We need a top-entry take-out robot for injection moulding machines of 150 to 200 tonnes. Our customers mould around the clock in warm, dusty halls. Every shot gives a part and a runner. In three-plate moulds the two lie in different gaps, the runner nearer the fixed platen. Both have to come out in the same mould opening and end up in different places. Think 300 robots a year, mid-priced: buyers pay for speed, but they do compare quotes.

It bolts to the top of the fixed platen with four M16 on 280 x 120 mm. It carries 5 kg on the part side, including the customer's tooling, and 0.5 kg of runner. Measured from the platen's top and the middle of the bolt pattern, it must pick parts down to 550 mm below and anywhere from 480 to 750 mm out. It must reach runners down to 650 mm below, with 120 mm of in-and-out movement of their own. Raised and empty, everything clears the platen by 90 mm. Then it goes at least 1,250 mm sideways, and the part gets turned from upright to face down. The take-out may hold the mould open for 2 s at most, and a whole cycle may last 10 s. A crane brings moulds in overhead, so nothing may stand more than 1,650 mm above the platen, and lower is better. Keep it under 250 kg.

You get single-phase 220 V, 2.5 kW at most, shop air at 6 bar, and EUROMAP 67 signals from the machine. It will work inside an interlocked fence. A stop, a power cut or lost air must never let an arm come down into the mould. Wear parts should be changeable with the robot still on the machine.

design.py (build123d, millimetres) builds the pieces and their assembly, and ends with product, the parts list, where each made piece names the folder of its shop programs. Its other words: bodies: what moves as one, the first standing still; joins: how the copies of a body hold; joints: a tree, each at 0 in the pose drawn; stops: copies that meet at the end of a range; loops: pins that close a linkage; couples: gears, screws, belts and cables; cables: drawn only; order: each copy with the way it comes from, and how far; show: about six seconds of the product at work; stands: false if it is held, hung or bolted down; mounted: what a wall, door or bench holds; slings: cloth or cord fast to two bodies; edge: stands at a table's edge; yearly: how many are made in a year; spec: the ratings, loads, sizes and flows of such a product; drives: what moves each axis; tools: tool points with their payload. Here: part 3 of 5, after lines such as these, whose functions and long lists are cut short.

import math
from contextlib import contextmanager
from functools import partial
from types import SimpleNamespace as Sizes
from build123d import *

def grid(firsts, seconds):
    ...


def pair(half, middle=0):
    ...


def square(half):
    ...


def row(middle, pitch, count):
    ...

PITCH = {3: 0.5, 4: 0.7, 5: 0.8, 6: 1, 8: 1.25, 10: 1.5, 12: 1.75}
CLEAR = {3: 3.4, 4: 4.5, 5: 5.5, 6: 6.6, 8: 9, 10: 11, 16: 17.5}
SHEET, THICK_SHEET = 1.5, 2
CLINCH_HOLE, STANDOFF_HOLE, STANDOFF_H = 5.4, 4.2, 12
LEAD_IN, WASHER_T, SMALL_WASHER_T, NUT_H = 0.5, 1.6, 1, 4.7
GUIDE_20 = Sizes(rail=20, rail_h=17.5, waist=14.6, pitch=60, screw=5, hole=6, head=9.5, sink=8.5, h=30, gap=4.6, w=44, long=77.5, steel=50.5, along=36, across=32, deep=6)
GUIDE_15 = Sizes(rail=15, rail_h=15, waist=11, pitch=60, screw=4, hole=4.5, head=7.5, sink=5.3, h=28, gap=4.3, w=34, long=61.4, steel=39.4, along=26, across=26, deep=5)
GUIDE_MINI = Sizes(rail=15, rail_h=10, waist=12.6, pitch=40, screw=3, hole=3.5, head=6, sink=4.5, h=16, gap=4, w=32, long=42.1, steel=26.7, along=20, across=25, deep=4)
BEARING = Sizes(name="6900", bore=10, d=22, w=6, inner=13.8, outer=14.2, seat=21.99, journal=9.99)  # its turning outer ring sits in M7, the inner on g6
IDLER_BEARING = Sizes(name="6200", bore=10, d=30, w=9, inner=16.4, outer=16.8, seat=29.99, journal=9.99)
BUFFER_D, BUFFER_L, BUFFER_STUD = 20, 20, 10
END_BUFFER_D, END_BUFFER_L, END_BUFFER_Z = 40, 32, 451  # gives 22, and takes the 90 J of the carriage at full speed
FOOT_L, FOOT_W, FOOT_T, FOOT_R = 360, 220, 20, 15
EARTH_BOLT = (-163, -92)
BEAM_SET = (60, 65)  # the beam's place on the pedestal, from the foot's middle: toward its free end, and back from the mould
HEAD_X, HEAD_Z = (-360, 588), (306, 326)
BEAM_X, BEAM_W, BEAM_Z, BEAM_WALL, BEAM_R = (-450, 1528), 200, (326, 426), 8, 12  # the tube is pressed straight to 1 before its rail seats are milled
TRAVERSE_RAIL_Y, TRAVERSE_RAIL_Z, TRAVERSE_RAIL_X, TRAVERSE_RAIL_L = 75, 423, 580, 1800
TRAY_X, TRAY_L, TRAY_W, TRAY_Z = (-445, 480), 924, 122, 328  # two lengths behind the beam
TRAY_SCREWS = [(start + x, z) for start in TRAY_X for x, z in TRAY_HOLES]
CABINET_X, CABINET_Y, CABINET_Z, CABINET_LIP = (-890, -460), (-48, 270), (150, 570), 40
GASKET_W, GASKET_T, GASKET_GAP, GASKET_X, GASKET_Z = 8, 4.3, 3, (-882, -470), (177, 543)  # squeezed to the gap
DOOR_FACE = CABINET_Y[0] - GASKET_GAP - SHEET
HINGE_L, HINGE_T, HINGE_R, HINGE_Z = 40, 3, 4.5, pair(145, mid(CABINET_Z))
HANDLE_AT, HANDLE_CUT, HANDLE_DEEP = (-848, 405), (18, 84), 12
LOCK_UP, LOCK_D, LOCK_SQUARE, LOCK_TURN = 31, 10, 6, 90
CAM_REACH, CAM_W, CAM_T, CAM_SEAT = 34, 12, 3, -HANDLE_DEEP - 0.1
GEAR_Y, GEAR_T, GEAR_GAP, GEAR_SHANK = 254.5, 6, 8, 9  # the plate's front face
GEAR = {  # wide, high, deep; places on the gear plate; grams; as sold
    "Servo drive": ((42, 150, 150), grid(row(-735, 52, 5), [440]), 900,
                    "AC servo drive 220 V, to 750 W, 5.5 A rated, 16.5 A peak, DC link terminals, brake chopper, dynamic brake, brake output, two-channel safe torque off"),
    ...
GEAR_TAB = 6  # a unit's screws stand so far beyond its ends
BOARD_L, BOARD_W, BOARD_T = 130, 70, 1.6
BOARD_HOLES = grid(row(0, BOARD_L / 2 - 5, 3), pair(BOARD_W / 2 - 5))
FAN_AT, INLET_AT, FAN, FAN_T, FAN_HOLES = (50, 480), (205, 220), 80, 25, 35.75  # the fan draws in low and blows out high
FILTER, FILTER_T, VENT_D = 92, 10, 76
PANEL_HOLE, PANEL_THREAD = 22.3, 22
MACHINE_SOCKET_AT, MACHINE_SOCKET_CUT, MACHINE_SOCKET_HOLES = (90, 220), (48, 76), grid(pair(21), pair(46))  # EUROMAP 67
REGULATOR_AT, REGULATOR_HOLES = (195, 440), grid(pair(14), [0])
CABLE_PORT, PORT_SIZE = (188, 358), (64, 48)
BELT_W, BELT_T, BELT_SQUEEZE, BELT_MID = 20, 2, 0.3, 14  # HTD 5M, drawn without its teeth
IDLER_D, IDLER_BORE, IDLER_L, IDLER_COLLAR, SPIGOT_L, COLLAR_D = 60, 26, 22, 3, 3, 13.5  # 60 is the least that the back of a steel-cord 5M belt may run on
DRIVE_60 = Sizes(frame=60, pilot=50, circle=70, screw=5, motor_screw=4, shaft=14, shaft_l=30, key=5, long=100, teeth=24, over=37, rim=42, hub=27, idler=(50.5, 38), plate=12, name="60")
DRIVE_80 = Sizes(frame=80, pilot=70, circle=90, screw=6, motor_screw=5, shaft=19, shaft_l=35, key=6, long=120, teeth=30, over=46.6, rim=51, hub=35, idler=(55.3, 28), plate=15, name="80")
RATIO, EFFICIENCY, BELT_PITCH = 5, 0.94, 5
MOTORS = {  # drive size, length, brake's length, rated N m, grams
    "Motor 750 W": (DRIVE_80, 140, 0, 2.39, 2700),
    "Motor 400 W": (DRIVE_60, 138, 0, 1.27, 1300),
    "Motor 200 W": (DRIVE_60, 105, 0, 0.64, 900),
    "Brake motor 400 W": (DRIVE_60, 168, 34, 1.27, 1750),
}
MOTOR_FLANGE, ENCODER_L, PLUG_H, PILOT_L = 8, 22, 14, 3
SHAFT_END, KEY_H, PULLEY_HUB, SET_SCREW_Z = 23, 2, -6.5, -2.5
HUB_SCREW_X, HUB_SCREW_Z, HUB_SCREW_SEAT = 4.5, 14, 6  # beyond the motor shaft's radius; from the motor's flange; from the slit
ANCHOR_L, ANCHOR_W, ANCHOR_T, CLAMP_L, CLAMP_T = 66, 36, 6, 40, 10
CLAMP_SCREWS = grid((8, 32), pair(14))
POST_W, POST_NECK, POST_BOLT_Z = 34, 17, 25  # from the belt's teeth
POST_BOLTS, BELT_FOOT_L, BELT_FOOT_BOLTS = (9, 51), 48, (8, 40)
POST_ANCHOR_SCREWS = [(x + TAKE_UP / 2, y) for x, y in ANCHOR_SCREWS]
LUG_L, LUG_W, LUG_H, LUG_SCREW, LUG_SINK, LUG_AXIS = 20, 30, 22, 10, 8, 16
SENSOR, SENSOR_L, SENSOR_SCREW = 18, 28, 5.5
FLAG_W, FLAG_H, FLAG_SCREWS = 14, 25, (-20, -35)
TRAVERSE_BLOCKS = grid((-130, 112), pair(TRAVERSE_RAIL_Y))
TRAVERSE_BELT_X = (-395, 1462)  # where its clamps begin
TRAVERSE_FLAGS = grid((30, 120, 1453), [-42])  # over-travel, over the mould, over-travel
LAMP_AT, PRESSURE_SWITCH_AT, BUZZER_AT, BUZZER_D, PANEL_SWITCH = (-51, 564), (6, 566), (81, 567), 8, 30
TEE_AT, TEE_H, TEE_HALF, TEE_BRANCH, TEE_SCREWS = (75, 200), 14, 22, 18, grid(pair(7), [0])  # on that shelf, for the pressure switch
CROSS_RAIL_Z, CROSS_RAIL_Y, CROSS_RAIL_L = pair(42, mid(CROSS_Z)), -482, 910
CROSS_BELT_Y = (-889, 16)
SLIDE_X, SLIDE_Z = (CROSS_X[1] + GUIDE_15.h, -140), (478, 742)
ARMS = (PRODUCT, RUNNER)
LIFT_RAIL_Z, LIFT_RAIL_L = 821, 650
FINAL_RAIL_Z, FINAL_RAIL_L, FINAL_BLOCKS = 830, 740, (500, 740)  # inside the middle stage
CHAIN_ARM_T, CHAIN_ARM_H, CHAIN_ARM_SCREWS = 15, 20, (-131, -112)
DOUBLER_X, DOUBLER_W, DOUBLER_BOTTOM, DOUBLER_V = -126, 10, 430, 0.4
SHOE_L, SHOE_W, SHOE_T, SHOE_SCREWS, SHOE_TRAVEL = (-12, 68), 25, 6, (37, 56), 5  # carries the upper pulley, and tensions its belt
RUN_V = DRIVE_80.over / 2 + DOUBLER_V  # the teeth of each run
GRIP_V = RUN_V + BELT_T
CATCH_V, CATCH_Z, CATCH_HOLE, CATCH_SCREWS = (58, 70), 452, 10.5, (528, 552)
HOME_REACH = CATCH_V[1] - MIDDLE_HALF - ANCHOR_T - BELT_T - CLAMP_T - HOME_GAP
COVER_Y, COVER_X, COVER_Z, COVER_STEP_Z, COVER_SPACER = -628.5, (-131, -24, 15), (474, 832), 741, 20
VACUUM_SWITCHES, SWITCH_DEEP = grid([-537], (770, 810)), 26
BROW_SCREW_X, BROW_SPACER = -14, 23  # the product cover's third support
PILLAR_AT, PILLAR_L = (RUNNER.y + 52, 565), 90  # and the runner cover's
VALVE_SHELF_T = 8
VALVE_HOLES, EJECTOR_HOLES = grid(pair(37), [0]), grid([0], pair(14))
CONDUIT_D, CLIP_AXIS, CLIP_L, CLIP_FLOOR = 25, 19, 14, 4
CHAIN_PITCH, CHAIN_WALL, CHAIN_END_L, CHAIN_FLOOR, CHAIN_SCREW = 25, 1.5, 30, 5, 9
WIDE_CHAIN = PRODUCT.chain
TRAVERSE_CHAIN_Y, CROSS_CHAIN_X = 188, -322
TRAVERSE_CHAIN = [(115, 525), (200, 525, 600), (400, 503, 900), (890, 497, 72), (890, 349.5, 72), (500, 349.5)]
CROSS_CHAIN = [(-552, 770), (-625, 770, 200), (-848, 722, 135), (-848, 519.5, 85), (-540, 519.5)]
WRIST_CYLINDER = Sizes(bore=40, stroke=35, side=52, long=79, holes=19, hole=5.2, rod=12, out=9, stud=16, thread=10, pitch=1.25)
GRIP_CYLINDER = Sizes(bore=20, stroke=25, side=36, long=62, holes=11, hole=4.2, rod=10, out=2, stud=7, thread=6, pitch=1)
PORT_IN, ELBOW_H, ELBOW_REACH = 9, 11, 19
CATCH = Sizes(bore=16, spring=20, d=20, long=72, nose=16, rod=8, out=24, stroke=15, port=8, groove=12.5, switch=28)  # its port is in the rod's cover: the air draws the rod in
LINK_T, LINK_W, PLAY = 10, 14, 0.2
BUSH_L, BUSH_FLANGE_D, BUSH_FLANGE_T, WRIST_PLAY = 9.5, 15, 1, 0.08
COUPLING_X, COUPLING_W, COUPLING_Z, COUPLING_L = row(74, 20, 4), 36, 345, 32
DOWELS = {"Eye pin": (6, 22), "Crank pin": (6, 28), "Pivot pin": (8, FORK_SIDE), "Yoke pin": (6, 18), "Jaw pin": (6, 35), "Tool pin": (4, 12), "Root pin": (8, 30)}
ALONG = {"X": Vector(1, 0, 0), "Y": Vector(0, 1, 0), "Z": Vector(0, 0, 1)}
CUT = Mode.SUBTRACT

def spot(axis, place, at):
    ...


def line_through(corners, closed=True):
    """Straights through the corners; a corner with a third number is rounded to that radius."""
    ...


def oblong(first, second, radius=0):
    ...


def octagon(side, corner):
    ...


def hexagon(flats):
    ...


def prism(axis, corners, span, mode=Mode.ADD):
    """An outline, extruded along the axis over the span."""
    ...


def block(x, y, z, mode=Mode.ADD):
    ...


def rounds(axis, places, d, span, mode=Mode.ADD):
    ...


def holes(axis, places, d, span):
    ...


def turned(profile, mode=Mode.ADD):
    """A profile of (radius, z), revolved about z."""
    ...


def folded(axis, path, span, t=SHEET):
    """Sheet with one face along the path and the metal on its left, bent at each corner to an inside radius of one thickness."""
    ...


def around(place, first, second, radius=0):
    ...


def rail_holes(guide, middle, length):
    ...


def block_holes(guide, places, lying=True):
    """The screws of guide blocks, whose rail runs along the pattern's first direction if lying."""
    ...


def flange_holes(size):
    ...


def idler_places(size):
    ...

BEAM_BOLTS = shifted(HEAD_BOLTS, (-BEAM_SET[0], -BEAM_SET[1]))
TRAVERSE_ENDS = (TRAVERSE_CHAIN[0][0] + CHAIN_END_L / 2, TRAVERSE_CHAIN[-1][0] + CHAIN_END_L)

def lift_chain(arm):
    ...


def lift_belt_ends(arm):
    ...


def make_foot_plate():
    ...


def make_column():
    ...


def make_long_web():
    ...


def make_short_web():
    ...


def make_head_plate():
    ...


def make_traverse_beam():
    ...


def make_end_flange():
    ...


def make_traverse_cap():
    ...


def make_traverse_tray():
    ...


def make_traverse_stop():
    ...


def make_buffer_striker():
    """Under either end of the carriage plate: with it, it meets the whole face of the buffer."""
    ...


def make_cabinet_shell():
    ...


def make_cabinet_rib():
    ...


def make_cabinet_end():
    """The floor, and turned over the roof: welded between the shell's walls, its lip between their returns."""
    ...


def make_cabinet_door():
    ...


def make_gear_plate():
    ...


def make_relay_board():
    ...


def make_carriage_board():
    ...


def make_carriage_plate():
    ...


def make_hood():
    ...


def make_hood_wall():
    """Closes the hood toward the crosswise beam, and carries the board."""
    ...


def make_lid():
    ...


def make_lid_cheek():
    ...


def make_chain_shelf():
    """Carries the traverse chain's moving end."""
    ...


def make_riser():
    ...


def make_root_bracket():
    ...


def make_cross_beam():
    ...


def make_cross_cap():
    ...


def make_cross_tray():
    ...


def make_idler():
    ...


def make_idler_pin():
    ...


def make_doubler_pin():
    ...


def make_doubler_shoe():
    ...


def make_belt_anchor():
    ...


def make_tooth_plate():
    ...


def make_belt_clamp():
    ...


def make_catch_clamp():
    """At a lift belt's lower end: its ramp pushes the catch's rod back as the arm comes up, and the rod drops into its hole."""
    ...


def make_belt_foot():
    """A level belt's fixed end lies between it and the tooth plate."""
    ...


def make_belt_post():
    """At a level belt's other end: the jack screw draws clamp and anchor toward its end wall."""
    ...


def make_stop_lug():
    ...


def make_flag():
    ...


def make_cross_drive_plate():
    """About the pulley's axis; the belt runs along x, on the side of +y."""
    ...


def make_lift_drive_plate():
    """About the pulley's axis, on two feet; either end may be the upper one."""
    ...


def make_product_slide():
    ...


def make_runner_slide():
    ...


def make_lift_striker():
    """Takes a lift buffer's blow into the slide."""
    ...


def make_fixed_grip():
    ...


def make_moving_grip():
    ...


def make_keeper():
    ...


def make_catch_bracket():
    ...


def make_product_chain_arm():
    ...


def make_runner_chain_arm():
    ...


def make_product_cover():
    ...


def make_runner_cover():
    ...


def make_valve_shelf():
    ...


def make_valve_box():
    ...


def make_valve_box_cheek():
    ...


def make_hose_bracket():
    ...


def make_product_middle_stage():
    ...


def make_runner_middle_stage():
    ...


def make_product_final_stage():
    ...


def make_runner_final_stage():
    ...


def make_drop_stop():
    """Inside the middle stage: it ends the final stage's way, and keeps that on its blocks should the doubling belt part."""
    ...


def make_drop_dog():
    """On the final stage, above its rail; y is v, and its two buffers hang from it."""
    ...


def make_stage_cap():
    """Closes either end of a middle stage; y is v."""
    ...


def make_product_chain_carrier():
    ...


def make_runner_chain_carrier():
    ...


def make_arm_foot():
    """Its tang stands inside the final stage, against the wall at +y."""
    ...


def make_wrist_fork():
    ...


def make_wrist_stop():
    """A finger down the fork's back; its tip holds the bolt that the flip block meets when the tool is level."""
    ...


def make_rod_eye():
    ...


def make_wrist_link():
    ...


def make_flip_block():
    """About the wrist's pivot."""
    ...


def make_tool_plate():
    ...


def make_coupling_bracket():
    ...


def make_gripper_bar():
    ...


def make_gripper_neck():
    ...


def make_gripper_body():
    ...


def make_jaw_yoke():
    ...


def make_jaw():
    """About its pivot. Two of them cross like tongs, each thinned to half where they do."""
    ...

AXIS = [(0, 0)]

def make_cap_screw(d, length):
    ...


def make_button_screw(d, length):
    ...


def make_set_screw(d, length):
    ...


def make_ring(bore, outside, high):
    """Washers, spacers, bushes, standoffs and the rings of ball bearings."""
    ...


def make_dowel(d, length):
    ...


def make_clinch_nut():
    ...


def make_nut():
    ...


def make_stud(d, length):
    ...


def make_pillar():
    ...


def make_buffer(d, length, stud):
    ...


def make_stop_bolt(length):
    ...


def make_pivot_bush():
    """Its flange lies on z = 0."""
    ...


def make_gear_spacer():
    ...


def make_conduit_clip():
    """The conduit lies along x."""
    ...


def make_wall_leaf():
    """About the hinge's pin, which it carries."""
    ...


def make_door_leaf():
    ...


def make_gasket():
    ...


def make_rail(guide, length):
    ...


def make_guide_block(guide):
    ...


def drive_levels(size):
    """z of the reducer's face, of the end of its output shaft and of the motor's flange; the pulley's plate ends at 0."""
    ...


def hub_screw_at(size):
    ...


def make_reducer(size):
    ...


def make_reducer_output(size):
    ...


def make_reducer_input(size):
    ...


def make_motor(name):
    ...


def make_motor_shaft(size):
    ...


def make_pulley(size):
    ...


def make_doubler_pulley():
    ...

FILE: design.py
def make_belt_run(length):
    """The straight run of an open belt, from clamp to clamp, its teeth on z = 0. The clamps squeeze its back, and its tension presses that on the idlers."""
    with BuildPart() as belt:
        block((-CLAMP_L, length + CLAMP_L), pair(BELT_W / 2), (0, BELT_T + BELT_SQUEEZE))
    return belt.part


def make_belt_loop(size):
    """Where the same belt leaves its run, over both idlers and round the pulley; it travels with the drive. Its base lies in the run."""
    (x, y), r, wide = size.idler, IDLER_D / 2, pair(BELT_W / 2, BELT_MID)
    wrap, run = size.over / 2, y + r
    teeth = [(x, run + BELT_T), (wrap, run + BELT_T, r + BELT_T), (wrap, -wrap, wrap)]
    back = [(x, run), (x - r, run, r), (x - r, -wrap - BELT_T, x - r)]
    with BuildPart() as loop:
        prism("Z", teeth + [(-a, *b) for a, *b in teeth[::-1] + back] + back[::-1], wide)
        block(pair(x), (run, run + BELT_T), wide)
    return loop.part


def make_doubling_belt(arm):
    # Its two ends meet in the moving grip, seven teeth each, so it is changed with the arm in place; drawn closed
    ends, wide = (DOUBLER_BOTTOM - RUN_V, arm.top_pulley + RUN_V), pair(DOUBLER_W / 2, DOUBLER_X)
    with BuildPart() as belt:
        prism("X", oblong(pair(GRIP_V), (ends[0] - BELT_T, ends[1] + BELT_T), GRIP_V), wide)
        prism("X", oblong(pair(RUN_V), ends, RUN_V), wide, CUT)
    return belt.part


def make_chain(corners, section):
    """A drag chain along a line in the xy plane: side plates, two crossbars to a link."""
    (wide, high), line = section, line_through(corners, closed=False)
    count = int(line.length // CHAIN_PITCH)
    pitch, side = line.length / count, (wide / 2 - CHAIN_WALL, wide / 2)
    with BuildPart() as link:
        for way in (1, -1):
            prism("Z", around((0, 0), pitch - 2, high, 3), [way * z for z in side])
            block(pair(pitch / 2 + 2), pair(0.3 * high), [way * z for z in (side[0] - 0.4, side[1] - 0.7)])
            block(pair(0.3 * pitch), (way * high / 2, way * (high / 2 - CHAIN_WALL)), pair(wide / 2))
    with BuildPart() as chain:
        add([Plane(line @ u, x_dir=line % u, z_dir=(0, 0, 1)) * link.part for u in [(k + 0.5) / count for k in range(count)]])
    return chain.part


def make_chain_end(section):
    wide, top, length = section[0], CHAIN_FLOOR + section[1], pair(CHAIN_END_L / 2)
    with BuildPart() as end:
        block(length, pair(wide / 2 + 2), (0, top + 1.5))
        block(length, pair(wide / 2), (CHAIN_FLOOR, top), CUT)
        block(length, pair(wide / 2 - 0.8), (top, top + 1.5), CUT)
        holes("Z", grid([0], pair(CHAIN_SCREW)), 4, (0, CHAIN_FLOOR))
    return end.part


# ================================================================ bought air parts
def cylinder_ports(size):
    return (PORT_IN, size.long - PORT_IN)


def make_cylinder(size):
    """Its rod comes out at z = 0, downward; the ports face +x."""
    half = size.side / 2
    with BuildPart() as body:
        prism("Z", around((0, 0), size.side, size.side, 3), (0, size.long))
        holes("Z", square(size.holes), size.hole, (0, size.long))
        holes("Z", AXIS, size.rod + 0.1, (0, size.stroke + 12))
        holes("X", grid([0], cylinder_ports(size)), 5, (half - 5, half))
        holes("Z", grid(pair(5), [half - 1.5]), 4, (0, size.long))  # grooves for the reed switches
    return body.part


def make_cylinder_rod(size):
    with BuildPart() as rod:
        rounds("Z", AXIS, size.rod, (-size.out, size.stroke + 12))
        rounds("Z", AXIS, size.thread, (-size.out - size.stud, 0))
        for x in pair(size.rod / 2):  # spanner flats
            block(pair(1, x), pair(size.rod / 2), (-size.out, 6 - size.out), CUT)
    return rod.part


def make_catch_cylinder():
    nose = CATCH_V[1] - CATCH_V[0]
    with BuildPart() as body:
        turned([(0, -CATCH.long), (CATCH.d / 2, -CATCH.long, 1.5), (CATCH.d / 2, -CATCH.long + 16), (CATCH.d / 2 - 1.3, -CATCH.long + 17), (CATCH.d / 2 - 1.3, -15), (CATCH.d / 2, -14),
                (CATCH.d / 2, 0), (CATCH.nose / 2, 0), (CATCH.nose / 2, nose), (0, nose)])
        block((-CATCH.groove - 1.5, -7), pair(3.5), (-CATCH.long, -10))  # rail for the reed switch
        holes("Z", [(-CATCH.groove, 0)], 4, (-CATCH.long, 0))
        holes("Z", AXIS, CATCH.rod + 0.1, (-30, nose))
        holes("X", [(0, -CATCH.port)], 5, (CATCH.d / 2 - 5, CATCH.d / 2))
    return body.part


def make_catch_rod():
    with BuildPart() as rod:
        turned([(0, -30), (CATCH.rod / 2, -30), (CATCH.rod / 2, CATCH.out - 1), (CATCH.rod / 2 - 1, CATCH.out), (0, CATCH.out)])
    return rod.part


def make_hose_tee():
    with BuildPart() as tee:
        block(pair(12), pair(5), (0, TEE_H))
        rounds("X", [(0, TEE_H)], 14, pair(TEE_HALF))
        rounds("Y", [(0, TEE_H)], 10, (0, TEE_BRANCH))
        holes("X", [(0, TEE_H)], 8, pair(TEE_HALF))
        holes("Y", [(0, TEE_H)], 4, (0, TEE_BRANCH))
        holes("Z", TEE_SCREWS, 4, (0, 6))
    return tee.part


def make_elbow():
    with BuildPart() as elbow:
        rounds("Z", AXIS, 5, (-4, 0))
        prism("Z", hexagon(8), (0, 4))
        turned([(0, 4), (4.5, 4), (4.5, ELBOW_H + 5.5, 3), (0, ELBOW_H + 5.5)])
        rounds("X", [(0, ELBOW_H)], 10.5, (2, ELBOW_REACH - 2))
        rounds("X", [(0, ELBOW_H)], 8.5, (0, ELBOW_REACH))
        holes("X", [(0, ELBOW_H)], 4, (6, ELBOW_REACH))
    return elbow.part


def make_coupling():
    with BuildPart() as coupling:
        turned([(3, 24), (4, 24), (4, 7), (5, 7), (5, 0), (6.5, 0), (6.5, -12), (8, -12), (8, -COUPLING_L + 4), (6.5, -COUPLING_L + 4), (6.5, -COUPLING_L), (3, -COUPLING_L)])
        prism("Z", hexagon(14), (-7, 0))
        holes("Z", AXIS, 6, (-7, 0))
    return coupling.part


def make_coupling_plug():
    with BuildPart() as plug:
        turned([(0, 14), (3, 14), (3, 0), (6.5, 0), (6.5, -24), (5, -26), (5, -42, 3), (0, -42)])
    return plug.part


def make_valves():
    """Five stations: wrist, sprue grip, tool grip, vacuum and the catches."""
    with BuildPart() as valves:
        block(pair(42), pair(26), (0, 20))
        for x in row(0, 12.5, 5):
            block(pair(5.5, x), (-30, 14), (20, 52))
            block(pair(5, x), (14, 32), (24, 50))
        block((-27, -13), (26, 45), (3, 17))  # the supply's push-in elbow
        holes("X", [(38, 10)], 8, (-27, -17))
        holes("Z", VALVE_HOLES, CLEAR[4], (0, 20))
    return valves.part


def make_ejector():
    with BuildPart() as ejector:
        block(pair(10), pair(19), (0, 20))
        rounds("Z", AXIS, 16, (20, 62))
        holes("Z", EJECTOR_HOLES, CLEAR[4], (0, 20))
    return ejector.part


def make_regulator():
    """Its back lies on z = 0, and y is up."""
    with BuildPart() as regulator:
        block(pair(20), pair(18), (0, 40))
        rounds("Y", [(0, 20)], 34, (-88, 0))
        rounds("Y", [(0, 20)], 28, (0, 56))
        rounds("Z", AXIS, 30, (40, 54))
        block((-60, -20), pair(18), (0, 40))  # shut-off valve
        rounds("Y", [(-40, 20)], 30, (0, 42))
        rounds("X", [(0, 20)], 14, (-74, 32))
        holes("Z", REGULATOR_HOLES, 4, (0, 8))
    return regulator.part


# ================================================================ bought electrics
def make_gear(name):
    wide, high, deep = GEAR[name][0]
    with BuildPart() as unit:
        block(pair(wide / 2), pair(high / 2), (0, deep - 10))
        block(pair(min(wide / 2, 12)), pair(high / 2 + 2 * GEAR_TAB), (0, 2))
        for y in pair(high / 2 - 14):  # plug-in terminals
            block(pair(wide / 2 - 5), pair(10, y), (0, deep))
        holes("Z", grid([0], pair(high / 2 + GEAR_TAB)), CLEAR[4], (0, 2))
    return unit.part


def make_fan():
    with BuildPart() as fan:
        prism("Z", around((0, 0), FAN, FAN, 4), (0, FAN_T))
        holes("Z", AXIS, FAN - 4, (0, FAN_T))
        rounds("Z", AXIS, 35, (0, FAN_T - 2))
        block(pair(FAN / 2), pair(1.5), (0, 3))
        block(pair(1.5), pair(FAN / 2), (0, 3))
        add([Rot(0, 0, k * 360 / 7) * Pos(26, 0, 13) * Rot(40, 0, 0) * Solid.make_box(20, 18, 1, Plane((-10, -9, -0.5))) for k in range(7)])
        holes("Z", square(FAN_HOLES), 4, (0, 8))
    return fan.part


def make_filter():
    """A louvred cover; the mat in it is not drawn."""
    with BuildPart() as cover:
        prism("Z", around((0, 0), FILTER, FILTER, 5), (0, FILTER_T))
        holes("Z", AXIS, VENT_D, (0, FILTER_T - 2))
        for y in row(0, 7, 8):
            prism("Z", around((0, y), 54, 5, 2), (0, FILTER_T), CUT)
        holes("Z", square(FAN_HOLES), CLEAR[4], (0, FILTER_T))
    return cover.part


def make_machine_socket():
    wide, high = MACHINE_SOCKET_CUT
    with BuildPart() as socket:
        prism("Z", around((0, 0), wide + 8, high + 26, 5), (0, 4))
        prism("Z", around((0, 0), wide + 8, high + 6, 5), (0, 28))
        prism("Z", around((0, 0), wide, high - 2, 3), (8, 28), CUT)
        for x in pair(wide / 4):  # two inserts of 25 poles
            prism("Z", around((x, 0), wide / 2 - 4, high - 14, 2), (-22, 22))
        holes("Z", MACHINE_SOCKET_HOLES, CLEAR[4], (0, 4))
    return socket.part


def make_panel_part(front, deep):
    """A lamp, button or socket for a 22 mm hole; front is its profile before the panel."""
    r = PANEL_THREAD / 2
    with BuildPart() as part:
        turned([(0, -deep), (r - 1.5, -deep), (r - 1.5, -14), (r, -14), (r, 0), *front, (0, front[-1][1])])
    return part.part


def make_panel_nut():
    with BuildPart() as nut:
        prism("Z", octagon(28, 8), (0, 5))
        holes("Z", AXIS, PANEL_THREAD, (0, 5))
    return nut.part


def make_snap_in(cut, deep):
    """A switch or handle that snaps into a cut-out of 1.5 sheet."""
    wide, high = cut
    with BuildPart() as unit:
        prism("Z", around((0, 0), wide + 3, high + 3, 1.5), (0, 3))
        prism("Z", around((0, 0), wide - 0.2, high - 0.2, 2), (-deep, 0))
        prism("Z", around((0, 0.12 * high), wide - 6, 0.55 * high, 1), (2, 3), CUT)
        prism("Y", [(-wide / 2 - 0.5, -SHEET), (wide / 2 + 0.5, -SHEET), (wide / 2 - 0.2, -6), (0.2 - wide / 2, -6)], pair(4))
        for x in pair(wide / 2 - 2):
            block(pair(0.8, x), pair(6), (-deep, -0.5), CUT)
    return unit.part


def make_door_handle():
    with BuildPart() as handle:
        add(make_snap_in(HANDLE_CUT, HANDLE_DEEP))
        holes("Z", [(0, LOCK_UP)], LOCK_D + 0.1, (-HANDLE_DEEP, 3))
    return handle.part


def make_lock_barrel():
    with BuildPart() as barrel:
        rounds("Z", AXIS, LOCK_D, (CAM_SEAT, 3.1))
        rounds("Z", AXIS, LOCK_D + 4, (3.1, 4.5))
        block(pair(LOCK_SQUARE / 2), pair(LOCK_SQUARE / 2), (CAM_SEAT - CAM_T + 0.2, CAM_SEAT))
        block(pair(0.75), pair(3.5), (0, 4.5), CUT)  # for the key
        holes("Z", AXIS, 4, (CAM_SEAT - CAM_T, CAM_SEAT + 7))
    return barrel.part


def make_lock_cam():
    """Cranked to the back of the shell's return."""
    low, high, crank = CAM_SEAT - CAM_T, DOOR_FACE - CABINET_Y[0] - SHEET - CAM_T, -HANDLE_CUT[0] - 2
    with BuildPart() as cam:
        folded("Y", [(-CAM_REACH, high), (crank - 3, high), (crank + 3, low), (CAM_W / 2, low)], pair(CAM_W / 2), CAM_T)
        block(pair(LOCK_SQUARE / 2), pair(LOCK_SQUARE / 2), (low, CAM_SEAT), CUT)
    return cam.part


def make_bush(sheet):
    """Snaps into a cable port, and keeps the cables off its cut edge."""
    (wide, high), foot = PORT_SIZE, -sheet - 6
    with BuildPart() as bush:
        prism("Z", around((0, 0), wide + 6, high + 6, 13), (0, 2))
        prism("Z", around((0, 0), wide - 0.4, high - 0.4, 10), (foot, 0))
        prism("Y", [(-wide / 2 - 0.6, -sheet), (wide / 2 + 0.6, -sheet), (wide / 2 - 0.3, foot), (0.3 - wide / 2, foot)], pair(5))
        prism("Z", around((0, 0), wide - 3.4, high - 3.4, 8.5), (foot, 2), CUT)
    return bush.part


def make_block_sensor():
    with BuildPart() as sensor:
        prism("Z", around((0, 0), SENSOR_L, SENSOR, 1.5), (0, SENSOR))
        holes("Z", grid(pair(SENSOR_SCREW), [0]), CLEAR[3], (0, SENSOR))
    return sensor.part


def make_home_switch():
    """Its lock nut bears on z = 0."""
    with BuildPart() as switch:
        rounds("Z", AXIS, 8, (-HOME_REACH, 16))
        prism("Z", hexagon(12), (0, 3.5))
    return switch.part


def make_reed_switch():
    with BuildPart() as switch:
        rounds("Z", AXIS, 4, (-11, 11))
    return switch.part


# ================================================================ list of pieces
PIECES, SHAPES = {}, {}
CREAM, GREY, RED, BLACK = "#e3e2d2 paint", "#47484d paint", "#d6161f paint", "black plastic"
STEEL, SHEET_STEEL, ALUMINIUM, EXTRUDED = "mild steel S235", "steel DC01", "aluminium 6061-T6", "aluminium 6063-T6"


def made(material, finish, *makers):
    for make in makers:
        folder = make.__name__.removeprefix("make_")
        name = folder.replace("_", " ").capitalize()
        PIECES[name], SHAPES[name] = {"folder": folder, "material": material, "finish": finish}, make


def bought(name, sold_as, make, *sizes, **facts):
    PIECES[name], SHAPES[name] = {"bought": sold_as, **facts}, partial(make, *sizes)
    return name


def threads(axis, places, d, span, male=False, pitch=None):
    return [{"male": male, "d": d, "pitch": pitch or PITCH[d], "from": list(spot(axis, p, span[0])), "to": list(spot(axis, p, span[1]))} for p in places]


made(STEEL, CREAM, make_foot_plate, make_column, make_long_web, make_short_web, make_head_plate, make_traverse_beam, make_end_flange, make_root_bracket, make_cabinet_rib)
made(STEEL, "zinc steel", make_doubler_shoe)
made("alloy steel 42CrMo4", "blackened steel", make_idler_pin, make_doubler_pin)
made(SHEET_STEEL, CREAM, make_cabinet_shell, make_cabinet_end, make_traverse_tray, make_cross_tray, make_hood, make_hood_wall, make_chain_shelf, make_product_cover, make_runner_cover,
     make_hose_bracket, make_product_chain_carrier, make_runner_chain_carrier)
made(SHEET_STEEL, GREY, make_cabinet_door, make_lid, make_lid_cheek, make_valve_box, make_valve_box_cheek)
made(SHEET_STEEL, RED, make_traverse_cap)
made(SHEET_STEEL, "zinc steel", make_flag)
made("aluminium 5052-H32", "aluminium", make_gear_plate)
made(EXTRUDED, CREAM, make_cross_beam, make_product_middle_stage, make_runner_middle_stage, make_product_final_stage, make_runner_final_stage)
made(ALUMINIUM, CREAM, make_carriage_plate, make_riser, make_product_slide, make_runner_slide, make_stage_cap, make_arm_foot, make_catch_bracket, make_gripper_bar, make_gripper_neck)
made(ALUMINIUM, "aluminium", make_traverse_stop, make_idler, make_belt_anchor, make_belt_clamp, make_belt_post, make_stop_lug, make_cross_drive_plate, make_lift_drive_plate,
     make_fixed_grip, make_moving_grip, make_keeper, make_product_chain_arm, make_runner_chain_arm, make_valve_shelf, make_wrist_fork, make_flip_block, make_tool_plate,
     make_coupling_bracket, make_gripper_body, make_buffer_striker, make_belt_foot, make_tooth_plate, make_catch_clamp, make_lift_striker, make_drop_stop, make_drop_dog)
for name in ("Belt post", "Belt anchor", "Belt clamp", "Belt foot", "Tooth plate"):
    PIECES[f"Black {name.lower()}"], SHAPES[f"Black {name.lower()}"] = {**PIECES[name], "finish": "black anodised"}, SHAPES[name]
made("steel C45", "nickel", make_rod_eye, make_wrist_link, make_wrist_stop, make_jaw_yoke, make_jaw)
made("ABS", "#d6161f plastic", make_cross_cap)
made("FR4", "green", make_relay_board, make_carriage_board)

for size in (BEARING, IDLER_BEARING):
    bought(f"Inner ring {size.name}", f"BEARING {size.name}", make_ring, size.bore, size.inner, size.w)
    bought(f"Outer ring {size.name}", f"BEARING {size.name}", make_ring, size.outer, size.d, size.w)
bought("Bearing spacer", "bearing spacer 10 x 14 x 4", make_ring, 10.05, 14, IDLER_L - 2 * IDLER_BEARING.w, material="steel", finish="steel", grams=2.4)
bought("Washer M5", "ISO7089 M5", make_ring, 5.3, 10, SMALL_WASHER_T)
bought("Nut M5", "ISO4032 M5", make_nut)
bought("Earth stud", "STUD M5x12", make_stud, 5, 12)
bought("Washer M6", "ISO7089 M6", make_ring, 6.4, 12, WASHER_T)
bought("Washer M12", "ISO7089 M12", make_ring, 13, 24, 2.5)
bought("Set screw", "ISO4026 M4x4", make_set_screw, 4, 4)
bought("Clinch nut", "CLINCH M4", make_clinch_nut)
bought("Standoff", f"STANDOFF M3x{STANDOFF_H}", make_ring, 3, STANDOFF_HOLE, STANDOFF_H)
bought("Gear spacer", f"press-in spacer M6, {GEAR_GAP} high, knurled shank", make_gear_spacer, material="steel", finish="zinc steel", grams=9, threads=threads("Z", AXIS, 6, (GEAR_GAP, 0.5 - GEAR_T)))
bought("Cover spacer", "aluminium spacer, bore 4.3, 20 long", make_ring, 4.3, 8, COVER_SPACER, material="aluminium", finish="aluminium", grams=2)
bought("Doubler spacer", f"steel spacer, bore 6.4, {SHOE_T} long", make_ring, 6.4, 16, SHOE_T, material="steel", finish="zinc steel", grams=8)
bought("Brow spacer", f"aluminium spacer, bore 4.3, {BROW_SPACER} long", make_ring, 4.3, 8, BROW_SPACER, material="aluminium", finish="aluminium", grams=2)
bought("Pillar", f"hexagon pillar M4, male and female, {PILLAR_L} long", make_pillar, material="steel", finish="zinc steel", grams=38,
       threads=threads("Z", AXIS, 4, (0, -8), True) + threads("Z", AXIS, 4, (PILLAR_L, PILLAR_L - 10)))
bought("Link bush", "wrapped composite bush 6 x 8 x 10", make_ring, 6.03, 8, LINK_T, material="steel, PTFE lined", finish="tin-plated steel", grams=1.7)
bought("Pivot bush", f"flanged composite bush 8 x 10 x {BUSH_L}", make_pivot_bush, material="steel, PTFE lined", finish="tin-plated steel", grams=2.8)
for name, kind, d, length, stud, grams in (("Buffer", "urethane bumper", BUFFER_D, BUFFER_L, 6, 12), ("Slim buffer", "urethane bumper", SLIDE_X[1] - SLIDE_X[0], BUFFER_L, 4, 5),
                                           ("End buffer", "cellular polyurethane buffer for 120 J,", END_BUFFER_D, END_BUFFER_L, 8, 45)):
    bought(name, f"{kind} {d} x {length}, M{stud} stud", make_buffer, d, length, stud, material="rubber", finish="black rubber", grams=grams, threads=threads("Z", AXIS, stud, (0, -BUFFER_STUD), True))
for name, length in (("Upright stop bolt", 40), ("Level stop bolt", 12)):
    bought(name, f"stop bolt M5 x {length} with a urethane pad", make_stop_bolt, length, material="steel", finish="zinc steel", grams=1.5 + length // 8, threads=threads("Z", AXIS, 5, (0, -length), True))
bought("Conduit clip", f"clip for {CONDUIT_D} mm corrugated conduit, ribbed", make_conduit_clip, material="PA6", finish=BLACK, grams=4)
HINGE = f"leaf hinge {HINGE_L} long, for an overlaid door"
bought("Wall leaf", HINGE, make_wall_leaf, material="steel", finish="zinc steel", grams=48)
bought("Door leaf", HINGE, make_door_leaf, material="steel", finish="zinc steel", grams=36)
bought("Door gasket", f"EPDM foam strip {GASKET_W} wide, self-adhesive", make_gasket, material="foam", finish="black rubber", grams=9)
for name, (d, length) in DOWELS.items():
    bought(name, f"ISO2338 {d}x{length}", make_dowel, d, length)
bought("Yoke pin", "hardened dowel pin {} m6 x {}, steel, ISO 8734".format(*DOWELS["Yoke pin"]), make_dowel, *DOWELS["Yoke pin"], material="hardened steel, 60 HRC", finish="ground steel", grams=4)  # it runs in the cam slots

for name, guide, length, rail_grams, block_name, block_grams in (
        ("Traverse rail", GUIDE_20, TRAVERSE_RAIL_L, 2.21, "Traverse block", 300), ("Cross rail", GUIDE_15, CROSS_RAIL_L, 1.45, "Guide block", 180),
        ("Lift rail", GUIDE_15, LIFT_RAIL_L, 1.45, "Guide block", 180), ("Final rail", GUIDE_MINI, FINAL_RAIL_L, 1.0, "Mini block", 55)):
    sold_as = f"linear guide, rail {guide.rail} wide, {guide.h} high over its blocks, cut to length"
    bought(name, sold_as, make_rail, guide, length, material="bearing steel", finish="blackened steel", grams=round(rail_grams * length))
    bought(block_name, sold_as, make_guide_block, guide, material="bearing steel", finish="blackened steel", grams=block_grams,
           threads=threads("Z", block_holes(guide, AXIS), guide.screw, (guide.h, guide.h - guide.deep)))

OPEN_BELT = f"timing belt HTD 5M, {BELT_W} wide, polyurethane with steel cords, open, cut to length"
RUBBER = {"material": "rubber", "finish": "black rubber", "flexible": True}
for size, grams, radial in ((DRIVE_60, 1100, 1500), (DRIVE_80, 2400, 3000)):
    (face, _, back), sold_as = drive_levels(size), f"planetary reducer, frame {size.frame}, {RATIO} to 1, greased and sealed, reinforced output bearings for {radial} N radial"
    bought(f"Reducer {size.name}", sold_as, make_reducer, size, material="aluminium", finish="aluminium", grams=grams,
           threads=threads("Z", flange_holes(size), size.screw, (face, face - 12)) + threads("Z", flange_holes(size), size.motor_screw, (back, back + 12)))
    bought(f"Reducer output {size.name}", sold_as, make_reducer_output, size, material="steel", finish="steel", grams=grams // 8)
    bought(f"Reducer input {size.name}", sold_as, make_reducer_input, size, material="steel", finish="steel", grams=grams // 10, threads=threads("Y", [hub_screw_at(size)], 4, (-0.75, -12)))
    bought(f"Pulley {size.teeth}", f"timing pulley HTD 5M, {size.teeth} teeth, {BELT_W} mm belt, bore {size.shaft} with keyway", make_pulley, size, material="aluminium", finish="aluminium",
           grams=size.teeth * 3, threads=threads("Y", [(0, SET_SCREW_Z)], 4, (size.hub / 2, size.shaft / 2 + KEY_H + 0.3)))
    bought(f"Belt loop {size.name}", OPEN_BELT, make_belt_loop, size, grams=14, **RUBBER)
for name, (size, _, brake, torque, grams) in MOTORS.items():
    sold_as = f"AC servo {name[0].lower()}{name[1:]}, 220 V, 3000 rpm, {torque} N m, 17-bit multi-turn absolute encoder" + (", 24 V spring brake" if brake else "")
    bought(name, sold_as, make_motor, name, material="aluminium", finish="black paint", grams=grams - size.frame**2 // 13)
    bought(f"{name} rotor", sold_as, make_motor_shaft, size, material="steel", finish="steel", grams=size.frame**2 // 13)
for name, (start, end) in (("Traverse belt", TRAVERSE_BELT_X), ("Cross belt", CROSS_BELT_Y), *[(f"{arm.name} lift belt", lift_belt_ends(arm)) for arm in ARMS]):
    bought(name, OPEN_BELT, make_belt_run, end - start, grams=round(0.08 * (end - start)), **RUBBER)
bought("Doubler pulley", f"toothed idler HTD 5M, {DRIVE_80.teeth} teeth, {DOUBLER_W} mm belt, bore {BEARING.d}", make_doubler_pulley, material="aluminium", finish="aluminium", grams=40)
for arm in ARMS:
    length = round(2 * (arm.top_pulley - DOUBLER_BOTTOM) / BELT_PITCH + DRIVE_80.teeth) * BELT_PITCH
    bought(f"{arm.name} doubling belt", f"timing belt HTD 5M, {DOUBLER_W} wide, steel cords, open, cut to {length}", make_doubling_belt, arm, grams=round(0.04 * length), **{**RUBBER, "finish": "light grey rubber"})
for name, corners, section in (("Traverse chain", TRAVERSE_CHAIN, WIDE_CHAIN), ("Cross chain", CROSS_CHAIN, WIDE_CHAIN), *[(f"{arm.name} chain", lift_chain(arm), arm.chain) for arm in ARMS]):
    sold_as = f"drag chain {section[0]} x {section[1]}, {CHAIN_PITCH} pitch, with tapped steel end brackets, cut to length"
    bought(name, sold_as, make_chain, corners, section, material="PA6", finish=BLACK, flexible=True, grams=round(line_through(corners, False).length * section[0] / 110))
    bought(f"Chain end {section[0]}", sold_as, make_chain_end, section, material="steel", finish="blackened steel", grams=round(1.5 * section[0]), threads=threads("Z", grid([0], pair(CHAIN_SCREW)), 4, (0, CHAIN_FLOOR)))

for name, size, grams in (("Wrist cylinder", WRIST_CYLINDER, 380), ("Grip cylinder", GRIP_CYLINDER, 150)):
    sold_as = f"short-stroke air cylinder, bore {size.bore}, stroke {size.stroke}, magnetic piston, M{size.thread} x {size.pitch} stud"
    bought(name, sold_as, make_cylinder, size, material="aluminium", finish="aluminium", grams=grams, threads=threads("X", grid([0], cylinder_ports(size)), 5, (size.side / 2, size.side / 2 - 5)))
    bought(f"{name} rod", sold_as, make_cylinder_rod, size, material="stainless steel", finish="stainless steel", grams=grams // 5,
           threads=threads("Z", AXIS, size.thread, (-size.out, -size.out - size.stud), True, size.pitch))
CATCH_CYLINDER = f"single-acting air cylinder, bore {CATCH.bore}, stroke {CATCH.stroke}, sprung out, M16 x 1.5 nose"
bought("Catch cylinder", CATCH_CYLINDER, make_catch_cylinder, material="stainless steel", finish="stainless steel", grams=70,
       threads=threads("Z", AXIS, CATCH.nose, (0, CATCH_V[1] - CATCH_V[0]), True, 1.5) + threads("X", [(0, -CATCH.port)], 5, (CATCH.d / 2, CATCH.d / 2 - 5)))
bought("Catch rod", CATCH_CYLINDER, make_catch_rod, material="stainless steel", finish="stainless steel", grams=22)
bought("Hose tee", "push-in reducing tee with foot, 8 mm and 4 mm tube", make_hose_tee, material="brass", finish="nickel", grams=35, threads=threads("Z", TEE_SCREWS, 4, (0, 6)))
bought("Elbow", "push-in elbow with flow control, M5, 4 mm tube", make_elbow, material="brass", finish="nickel", grams=7, threads=threads("Z", AXIS, 5, (0, -4), True))
bought("Coupling", "air coupling with check valve, M10 x 1, 6 mm tube", make_coupling, material="brass", finish="nickel", grams=28, threads=threads("Z", AXIS, 10, (0, 7), True, 1))
for colour, finish in (("Orange", "#f0501e plastic"), ("Blue", "#1e96d2 plastic"), ("Black", BLACK)):
    bought(f"{colour} plug", f"blanking plug for an air coupling, {colour.lower()}", make_coupling_plug, material="acetal (POM)", finish=finish, grams=5)
bought("Valve manifold", "manifold of five 5/2 valves, 24 V 1 W a coil; those of wrist and grippers have two coils and stay where they are", make_valves, material="aluminium", finish="aluminium", grams=520)
bought("Ejector", "vacuum ejector with silencer, 60 l/min", make_ejector, material="aluminium", finish=BLACK, grams=70)
bought("Regulator", "air filter-regulator with gauge and lockable shut-off and dump valve, G1/4, set to 5 bar", make_regulator, material="aluminium", finish=BLACK, grams=420, threads=threads("Z", REGULATOR_HOLES, 4, (0, 8)))

for name, (_, _, grams, sold_as) in GEAR.items():
    bought(name, sold_as, make_gear, name, material="PC", finish="dark grey plastic", grams=grams)
bought("Fan", "cabinet fan 80 x 25, 24 V 2.4 W", make_fan, material="PBT-GF30", finish=BLACK, grams=75, threads=threads("Z", square(FAN_HOLES), 4, (0, 8)))
PANEL_THREADS = threads("Z", AXIS, PANEL_THREAD, (0, -14), True, 1.5)
bought("Lamp", "alarm lamp with buzzer, 22 mm hole, LED 24 V, amber", make_panel_part, [(14.5, 0), (14.5, 5), (13, 5), (13, 13, 5)], 42, material="PC", finish="#e8891a plastic", grams=18, threads=PANEL_THREADS)
bought("Stop button", "emergency stop, 22 mm hole, 40 mm head, twist release, 2 NC", make_panel_part, [(14.5, 0), (14.5, 11), (10, 11), (10, 20), (20, 20), (20, 36, 9)], 47,
       material="PA6", finish="red plastic", grams=60, threads=PANEL_THREADS)
for name, sold_as, shell, bore, deep, grams in (("Mains inlet", "circular mains inlet, 2 pins and earth, 250 V 16 A", 14, 12, 24, 45),
                                                ("Pendant socket", "circular socket M23, 17 poles, 24 V", 11.5, 9.5, 24, 35), ("Fence socket", "circular socket M12, 8 poles, 24 V", 6, 4.2, 18, 25)):
    bought(name, f"{sold_as}, for a 22 mm hole", make_panel_part, [(15, 0), (15, 3), (shell, 3), (shell, 16), (bore, 16), (bore, 4)], deep, material="zinc", finish="nickel", grams=grams, threads=PANEL_THREADS)
bought("Machine socket", "EUROMAP 67 connector, 50 poles, bulkhead housing", make_machine_socket, material="aluminium", finish="grey paint", grams=190)
bought("Main switch", "rotary main switch, 2 poles, 250 V 20 A, padlockable, 22 mm hole", make_panel_part, [(22, 0), (22, 14), (16, 14), (16, 30, 3)], 60,
       material="PA6", finish="red plastic", grams=95, threads=PANEL_THREADS)
bought("Filter", f"filter cover for an {FAN} mm fan, with its mat, IP43", make_filter, material="ABS", finish="grey plastic", grams=45)
bought("Air inlet", "bulkhead air coupling, 22 mm hole, 8 mm tube", make_panel_part, [(14, 0), (14, 6), (9, 6), (9, 30), (4, 30), (4, 20)], 24, material="brass", finish="nickel", grams=90, threads=PANEL_THREADS)
bought("Panel nut", "panel nut for a 22 mm button, lamp or socket", make_panel_nut, material="PA6", finish=BLACK, grams=2, threads=threads("Z", AXIS, PANEL_THREAD, (0, 5), False, 1.5))
SWITCH_CUT = (PANEL_SWITCH - 3, PANEL_SWITCH - 3)
bought("Pressure switch", "digital air pressure switch 24 V, snap-in", make_snap_in, SWITCH_CUT, SWITCH_DEEP, material="PA6", finish=BLACK, grams=40)
bought("Vacuum switch", "digital vacuum switch 24 V, snap-in", make_snap_in, SWITCH_CUT, SWITCH_DEEP, material="PA6", finish=BLACK, grams=40)
LOCK = "flush pull with a quarter-turn key lock, snap-in"
bought("Door handle", LOCK, make_door_handle, material="PA6", finish="grey plastic", grams=20)
bought("Lock barrel", LOCK, make_lock_barrel, material="zinc", finish="chrome", grams=11, threads=threads("Z", AXIS, 4, (CAM_SEAT - CAM_T + 0.2, CAM_SEAT + 7)))
bought("Lock cam", f"cranked cam for a quarter-turn lock, {CAM_REACH} long", make_lock_cam, material="steel", finish="zinc steel", grams=11)
for name, sheet in (("Cabinet bush", SHEET), ("Hood bush", THICK_SHEET)):
    bought(name, f"snap-in cable grommet {PORT_SIZE[0]} x {PORT_SIZE[1]}, for {sheet} sheet", make_bush, sheet, material="PA6", finish=BLACK, grams=5)
bought("Proximity switch", "inductive proximity switch 18 x 18, 4 mm range, 24 V", make_block_sensor, material="PBT-GF30", finish="#e8891a plastic", grams=20)
bought("Home switch", "inductive proximity switch M8 x 1, 2 mm range on all metals, 24 V", make_home_switch, material="brass", finish="nickel", grams=14, threads=threads("Z", AXIS, 8, (0, -HOME_REACH), True, 1))
bought("Reed switch", "reed switch for a 4 mm cylinder groove, 24 V", make_reed_switch, material="PA6", finish=BLACK, grams=2)


# ================================================================ putting it together
# Screws on everything that moves, and the cylinders' studs, are set with medium threadlocker
# Belts and arms run in the open: the robot works inside the moulding cell's interlocked fence
PLACES, BODIES, JOINS, JOINTS, STOPS, COUPLES, LOOPS, DRIVES, SLINGS, ORDER = {}, {"frame": []}, [], [], [], [], [], [], [], []
BENCHES = [ORDER]
RIGHT, LEFT, BACK, FRONT, UP, DOWN = ALONG["X"], -ALONG["X"], ALONG["Y"], -ALONG["Y"], ALONG["Z"], -ALONG["Z"]
HOME = Location()


def stand(at, z, x=None):
    return Plane(at, x_dir=x, z_dir=z).location


def stands(axis, places, at, way, frame=HOME, x=None):
    return [frame * stand(spot(axis, p, at), ALONG[axis] * way, x) for p in places]


def heading(place, way=UP):
    return (place * Pos(way)).position - place.position


def numbers(vector):
    return [round(v, 4) + 0.0 for v in vector]


def lay(name, places, body):
    """Numbers the copies and gives them to their body."""
    places, before = [places] if isinstance(places, Location) else places, PLACES.setdefault(name, [])
    names = [f"{name}-{len(before) + k + 1}" for k in range(len(places))]
    before += places
    BODIES.setdefault(body, []).extend(names)
    return names


def put(names, way, travel):
    BENCHES[-1].append({"put": names, "from": numbers(way), "travel": travel})


def fit(name, places, body, way=None, travel=80):
    """Lays copies and puts them in, along their own z unless a way is given; returns the name of a single copy, or the list."""
    names = lay(name, places, body)
    put(names, heading(PLACES[name][-1]) if way is None else way, travel)
    return names[0] if isinstance(places, Location) else names


def thread_in(*names):
    BENCHES[-1].extend({"put": [name], "in_place": "threaded"} for name in names)


def through_door(inward):
    """The last step's pieces come in at the cabinet's open front, and then go so far along x to their place."""
    BENCHES[-1][-1] = {"put": BENCHES[-1][-1]["put"], "path": [[-inward, 0, 0], [0, 0, CABINET_LIP / 2], [0, -CABINET_Y[1], 0]]}


@contextmanager
def bench(name, way, travel):
    """What is fitted inside is built aside, and comes to its place as one."""
    BENCHES.append([])
    yield
    ORDER.append({"group": name, "steps": BENCHES.pop()})
    put([f"@{name}"], way, travel)


def join(kind, firsts, seconds):
    JOINS.extend([a, b, kind] for a in ([firsts] if isinstance(firsts, str) else firsts) for b in ([seconds] if isinstance(seconds, str) else seconds))


def screws(d, length, places, body, button=False, sunk=0):
    name = f"{'Button screw' if button else 'Screw'} M{d}x{length}"
    bought(name, f"{'ISO7380' if button else 'ISO4762'} M{d}x{length}", make_button_screw if button else make_cap_screw, d, length, finish="zinc steel" if button else "blackened steel")
    return fit(name, places, body, travel=length + sunk + 2)


buttons = partial(screws, button=True)


def joint(name, kind, on, moves, at, axis, **more):
    JOINTS.append({"name": name, "type": kind, "on": on, "moves": moves, "at": numbers(at), "axis": numbers(axis), **more})


def stop(name, at, *between):
    STOPS.append({"joint": name, "at": at, "between": list(between)})


def copies(name):
    shape = SHAPES[name]()
    return [place * shape for place in PLACES[name]]


def fit_rails(name, guide, length, places, body, screw_length):
    rails = fit(name, places, body)
    screws(guide.screw, screw_length, [p for place in places for p in stands("Z", grid(rail_holes(guide, 0, length), [0]), guide.rail_h - guide.sink, 1, place)], body)
    return rails


def fit_lug(place, body):
    lug = fit("Stop lug", place, body, travel=30)
    screws(4, 20, stands("Z", grid([0], pair(LUG_SCREW)), LUG_H - LUG_SINK, 1, place), body)
    return lug


def fit_stop(place, body):
    """A lug whose buffer points along its own x."""
    fit_lug(place, body)
    return fit("Buffer", place * stand((LUG_L / 2, 0, LUG_AXIS), RIGHT), body, travel=BUFFER_STUD + 2)


def fit_flag(place, body):
    fit("Flag", place, body, travel=30)
    buttons(4, 8, stands("Z", grid(FLAG_SCREWS, [0]), SHEET, 1, place), body)


def fit_sensor(place, body):
    fit("Proximity switch", place, body, travel=20)
    screws(3, 25, stands("Z", grid(pair(SENSOR_SCREW), [0]), SENSOR, 1, place), body)


def fit_panel_part(name, places, body):
    fit(name, places, body, travel=50)
    fit("Panel nut", [place * stand((0, 0, -SHEET), DOWN) for place in places], body, travel=50)


def fit_earth_stud(place, sheet, body):
    """place: the sheet's outer face. The paint is masked round the stud, and the wires' eyes lie under its nut."""
    join("press", fit("Earth stud", place, body, heading(place, DOWN), 15), sheet)
    fit("Washer M5", place * Pos(0, 0, SHEET), body, travel=12)
    fit("Nut M5", place * Pos(0, 0, SHEET + SMALL_WASHER_T), body, travel=12)


def fit_conduit_clip(place, body):
    fit("Conduit clip", place, body, travel=10)
    buttons(4, 10, place * Pos(0, 0, CLIP_FLOOR), body)


def fit_board(name, place, sheet, body):
    """place: the far face of the sheet that carries it."""
    join("press", fit("Standoff", stands("Z", BOARD_HOLES, 0, 1, place), body, heading(place, DOWN), STANDOFF_H + 2), sheet)
    fit(name, place * Pos(0, 0, STANDOFF_H), body, travel=20)
    buttons(3, 6, stands("Z", BOARD_HOLES, STANDOFF_H + BOARD_T, 1, place), body)


def fit_chain_end(section, place, under, body):
    """The bracket stands on place; its screws come through so much metal."""
    fit(f"Chain end {section[0]}", place, body, travel=12)
    screws(4, {SHEET: 6, THICK_SHEET: 6, VALVE_SHELF_T: 12, CHAIN_ARM_T: 20}[under], stands("Z", grid([0], pair(CHAIN_SCREW)), -under, -1, place), body)


def fit_chain(name, place, body, other):
    chain = lay(name, place, body)[0]
    thread_in(chain)
    SLINGS.append([chain, other, body])


def fit_wheel(name, wheel, pin, bearing, place, collar, width, screw_length, washers, body):
    """A wheel on two ball bearings, which slide on a pin; one screw clamps their inner rings and draws the pin down."""
    fit(pin, place, body, travel=10)
    with bench(name, heading(place), width + 5):
        rim = fit(wheel, place * Pos(0, 0, collar), name)
        for z, way in ((collar, DOWN), (collar + width - bearing.w, UP)):
            inner, outer = lay(f"Inner ring {bearing.name}", place * Pos(0, 0, z), body), lay(f"Outer ring {bearing.name}", place * Pos(0, 0, z), name)
            put(inner + outer, heading(place, way), 10)
            join("press", outer, rim)
            if way is DOWN and width > 2 * bearing.w:
                fit("Bearing spacer", place * Pos(0, 0, collar + bearing.w), body, travel=width)
    for k in range(washers):
        fit("Washer M6", place * Pos(0, 0, collar + width + k * WASHER_T), body, travel=5)
    buttons(6, screw_length, place * Pos(0, 0, collar + width + washers * WASHER_T), body)
    joint(name, "hinge", body, name, (place * Pos(0, 0, collar + width / 2)).position, heading(place))
    return rim


def drive_set(axis, size, place, body):
    return Sizes(axis=axis, size=size, place=place, body=body)


def fit_idlers(drive):
    drive.idlers = [fit_wheel(f"{drive.axis} idler {k + 1}", "Idler", "Idler pin", IDLER_BEARING, drive.place * Pos(*at), IDLER_COLLAR, IDLER_L, 40, 1, drive.body)
                    for k, at in enumerate(idler_places(drive.size))]


def fit_reducer(drive):
    size, place, body, pulley, rotor = drive.size, drive.place, drive.body, f"{drive.axis} pulley", f"{drive.axis} rotor"
    with bench(f"{drive.axis} reducer", heading(place, DOWN), 60):
        output, hub = lay(f"Reducer output {size.name}", place, pulley), lay(f"Reducer input {size.name}", place, rotor)
        put(lay(f"Reducer {size.name}", place, body) + output + hub, heading(place), 10)
        drive.hub, drive.pulley = hub[0], fit(f"Pulley {size.teeth}", place, pulley, travel=40)
        fit("Set screw", place * stand((0, size.shaft / 2 + KEY_H + 4, SET_SCREW_Z), BACK), pulley, travel=12)
    screws(size.screw, 16 if size is DRIVE_60 else 20, stands("Z", flange_holes(size), -size.screw - 0.5, 1, place), body)
    for name, z in ((pulley, BELT_MID), (rotor, drive_levels(size)[2])):
        joint(name, "hinge", body, name, (place * Pos(0, 0, z)).position, heading(place))
    COUPLES.append({"follows": rotor, "drive": pulley, "ratio": RATIO, "between": hub + output, "unit": True})


def fit_motor(drive, name, speed):
    size, place, rotor = drive.size, drive.place, f"{drive.axis} rotor"
    (x, z), (_, _, brake, torque, _) = hub_screw_at(size), MOTORS[name]
    motor = lay(name, place, drive.body) + lay(f"{name} rotor", place, rotor)
    put(motor, heading(place, DOWN), size.shaft_l + 5)
    screws(size.motor_screw, 16, stands("Z", flange_holes(size), drive_levels(size)[2] - MOTOR_FLANGE, -1, place), drive.body)
    screws(4, 16, place * stand((x, HUB_SCREW_SEAT, z), BACK), rotor, sunk=size.frame / 2)
    join("clamp", drive.hub, motor[1])
    force = round(torque * RATIO * EFFICIENCY * 2000 * math.pi / (size.teeth * BELT_PITCH))
    DRIVES.append({"joint": drive.axis, "by": motor, "rated": force, "peak": 3 * force, "speed": speed, "brake": bool(brake)})


def fit_belt(name, ends, body, drives):
    """ends: where the two clamps begin, each with its x pointing away from the other."""
    belt = lay(name, ends[0] * Rot(0, 0, 180), body)[0]
    thread_in(belt)
    for drive in drives:
        loop = lay(f"Belt loop {drive.size.name}", drive.place, drive.body)[0]
        thread_in(loop)
        # The pulley's teeth carry the force along one fixed belt, and the idlers only roll on its back; the turn is led from them to the pulley
        COUPLES.extend({"follows": f"{drive.axis} idler {k + 1}", "drive": drive.axis, "between": [idler, belt], "friction": True} for k, idler in enumerate(drive.idlers))
        COUPLES.append({"follows": f"{drive.axis} pulley", "drive": f"{drive.axis} idler 1", "between": [drive.pulley, drive.idlers[0]], "belt": loop, "crossed": True})
    return belt


def fit_belt_clamp(belt, clamp, end, body):
    join("clamp", fit(clamp, end, body, travel=8), belt)
    screws(4, 16, stands("Z", CLAMP_SCREWS, BELT_T + CLAMP_T, 1, end), body)


def fit_belt_ends(belt, ends, body, black=False):
    """A level belt is clamped fast at its first end; a jack screw draws it tight at the second."""
    foot, plate, anchor, clamp, post = [f"Black {name.lower()}" if black else name for name in ("Belt foot", "Tooth plate", "Belt anchor", "Belt clamp", "Belt post")]
    fixed, drawn = ends

    def bolt_down(name, end, bolts):
        up = round(heading(end, BACK).Z)
        piece = fit(name, end, body, UP, 40)
        screws(8, 45, stands("Y", grid(bolts, [POST_BOLT_Z]), up * ANCHOR_W / 2, up, end), body)
        return piece

    join("clamp", bolt_down(foot, fixed, BELT_FOOT_BOLTS), belt)
    fit(plate, fixed, body, heading(fixed, DOWN), 10)
    screws(4, 20, stands("Z", CLAMP_SCREWS, -ANCHOR_T, -1, fixed), body)
    fit(anchor, drawn, body, heading(drawn, DOWN), 10)
    fit_belt_clamp(belt, clamp, drawn, body)
    bolt_down(post, drawn, POST_BOLTS)
    jack = drawn * stand((ANCHOR_L, 0, BELT_T + CLAMP_T / 2), RIGHT)
    fit("Washer M5", jack, body, travel=5)
    screws(5, 35, jack * Pos(0, 0, SMALL_WASHER_T), body)
    screws(5, 16, stands("Z", POST_ANCHOR_SCREWS, -ANCHOR_T, -1, drawn), body)


def reed_places(size):
    return zip(pair(5), (14, size.long - 14))


def fit_cylinder(name, size, place, body, rod_body):
    parts = lay(name, place, body) + lay(f"{name} rod", place, rod_body)
    put(parts, UP, 10)
    fit("Elbow", stands("X", grid([0], cylinder_ports(size)), size.side / 2, 1, place, FRONT if size is GRIP_CYLINDER else BACK), body, travel=8)
    join("press", fit("Reed switch", [place * Pos(x, size.side / 2 - 1.5, z) for x, z in reed_places(size)], body, UP, size.long), parts[0])  # each by its own grub screw
    return parts


def fit_dowel(name, axis, at, frame, body, holder):
    length = DOWELS[name][1]
    join("press", fit(name, stands(axis, [at], -length / 2, 1, frame), body, travel=length + 15), holder)


# ---------------------------------------------------------------- pedestal, traverse beam and cabinet
PEDESTAL = Pos(-BEAM_SET[0], -BEAM_SET[1], 0)
foot = fit("Foot plate", PEDESTAL, "frame")
column = fit("Column", PEDESTAL, "frame")
webs = [fit("Long web", PEDESTAL, "frame", RIGHT), fit("Short web", PEDESTAL, "frame", LEFT)]
head = fit("Head plate", PEDESTAL, "frame")
join("weld", [foot, head], [column, *webs])
join("weld", column, webs)
fit("Washer M12", PEDESTAL * Pos(*EARTH_BOLT, FOOT_T), "frame", travel=10)
screws(12, 20, PEDESTAL * Pos(*EARTH_BOLT, FOOT_T + 2.5), "frame")
with bench("traverse beam", UP, 50):
    beam, flange = fit("Traverse beam", HOME, "frame"), fit("End flange", HOME, "frame", LEFT)
    join("weld", beam, flange)
screws(10, 30, stands("Z", BEAM_BOLTS, HEAD_Z[0], -1), "frame")  # the beam is shimmed true on the welded head
fit_rails("Traverse rail", GUIDE_20, TRAVERSE_RAIL_L, [Pos(TRAVERSE_RAIL_X, y, TRAVERSE_RAIL_Z) for y in pair(TRAVERSE_RAIL_Y)], "frame", 16)
fit("Traverse block", [Pos(*at, TRAVERSE_RAIL_Z) for at in TRAVERSE_BLOCKS], "carriage", RIGHT, TRAVERSE_RAIL_L)
for at in TRAVERSE_FLAGS:
    fit_flag(Pos(*at, BEAM_Z[1]), "frame")
fit("Traverse tray", Pos(TRAY_X[0], 0, 0), "frame", BACK, 50)
with bench("traverse tray", BACK, 50):
    fit("Traverse tray", Pos(TRAY_X[1], 0, 0), "frame")
    fit_chain_end(WIDE_CHAIN, Pos(TRAVERSE_ENDS[1], TRAVERSE_CHAIN_Y, TRAY_Z + SHEET), SHEET, "frame")
buttons(5, 10, stands("Y", TRAY_SCREWS, BEAM_W / 2 + SHEET, 1), "frame")

OUTSIDE, INSIDE = CABINET_X[0], CABINET_X[0] + SHEET  # of the left wall
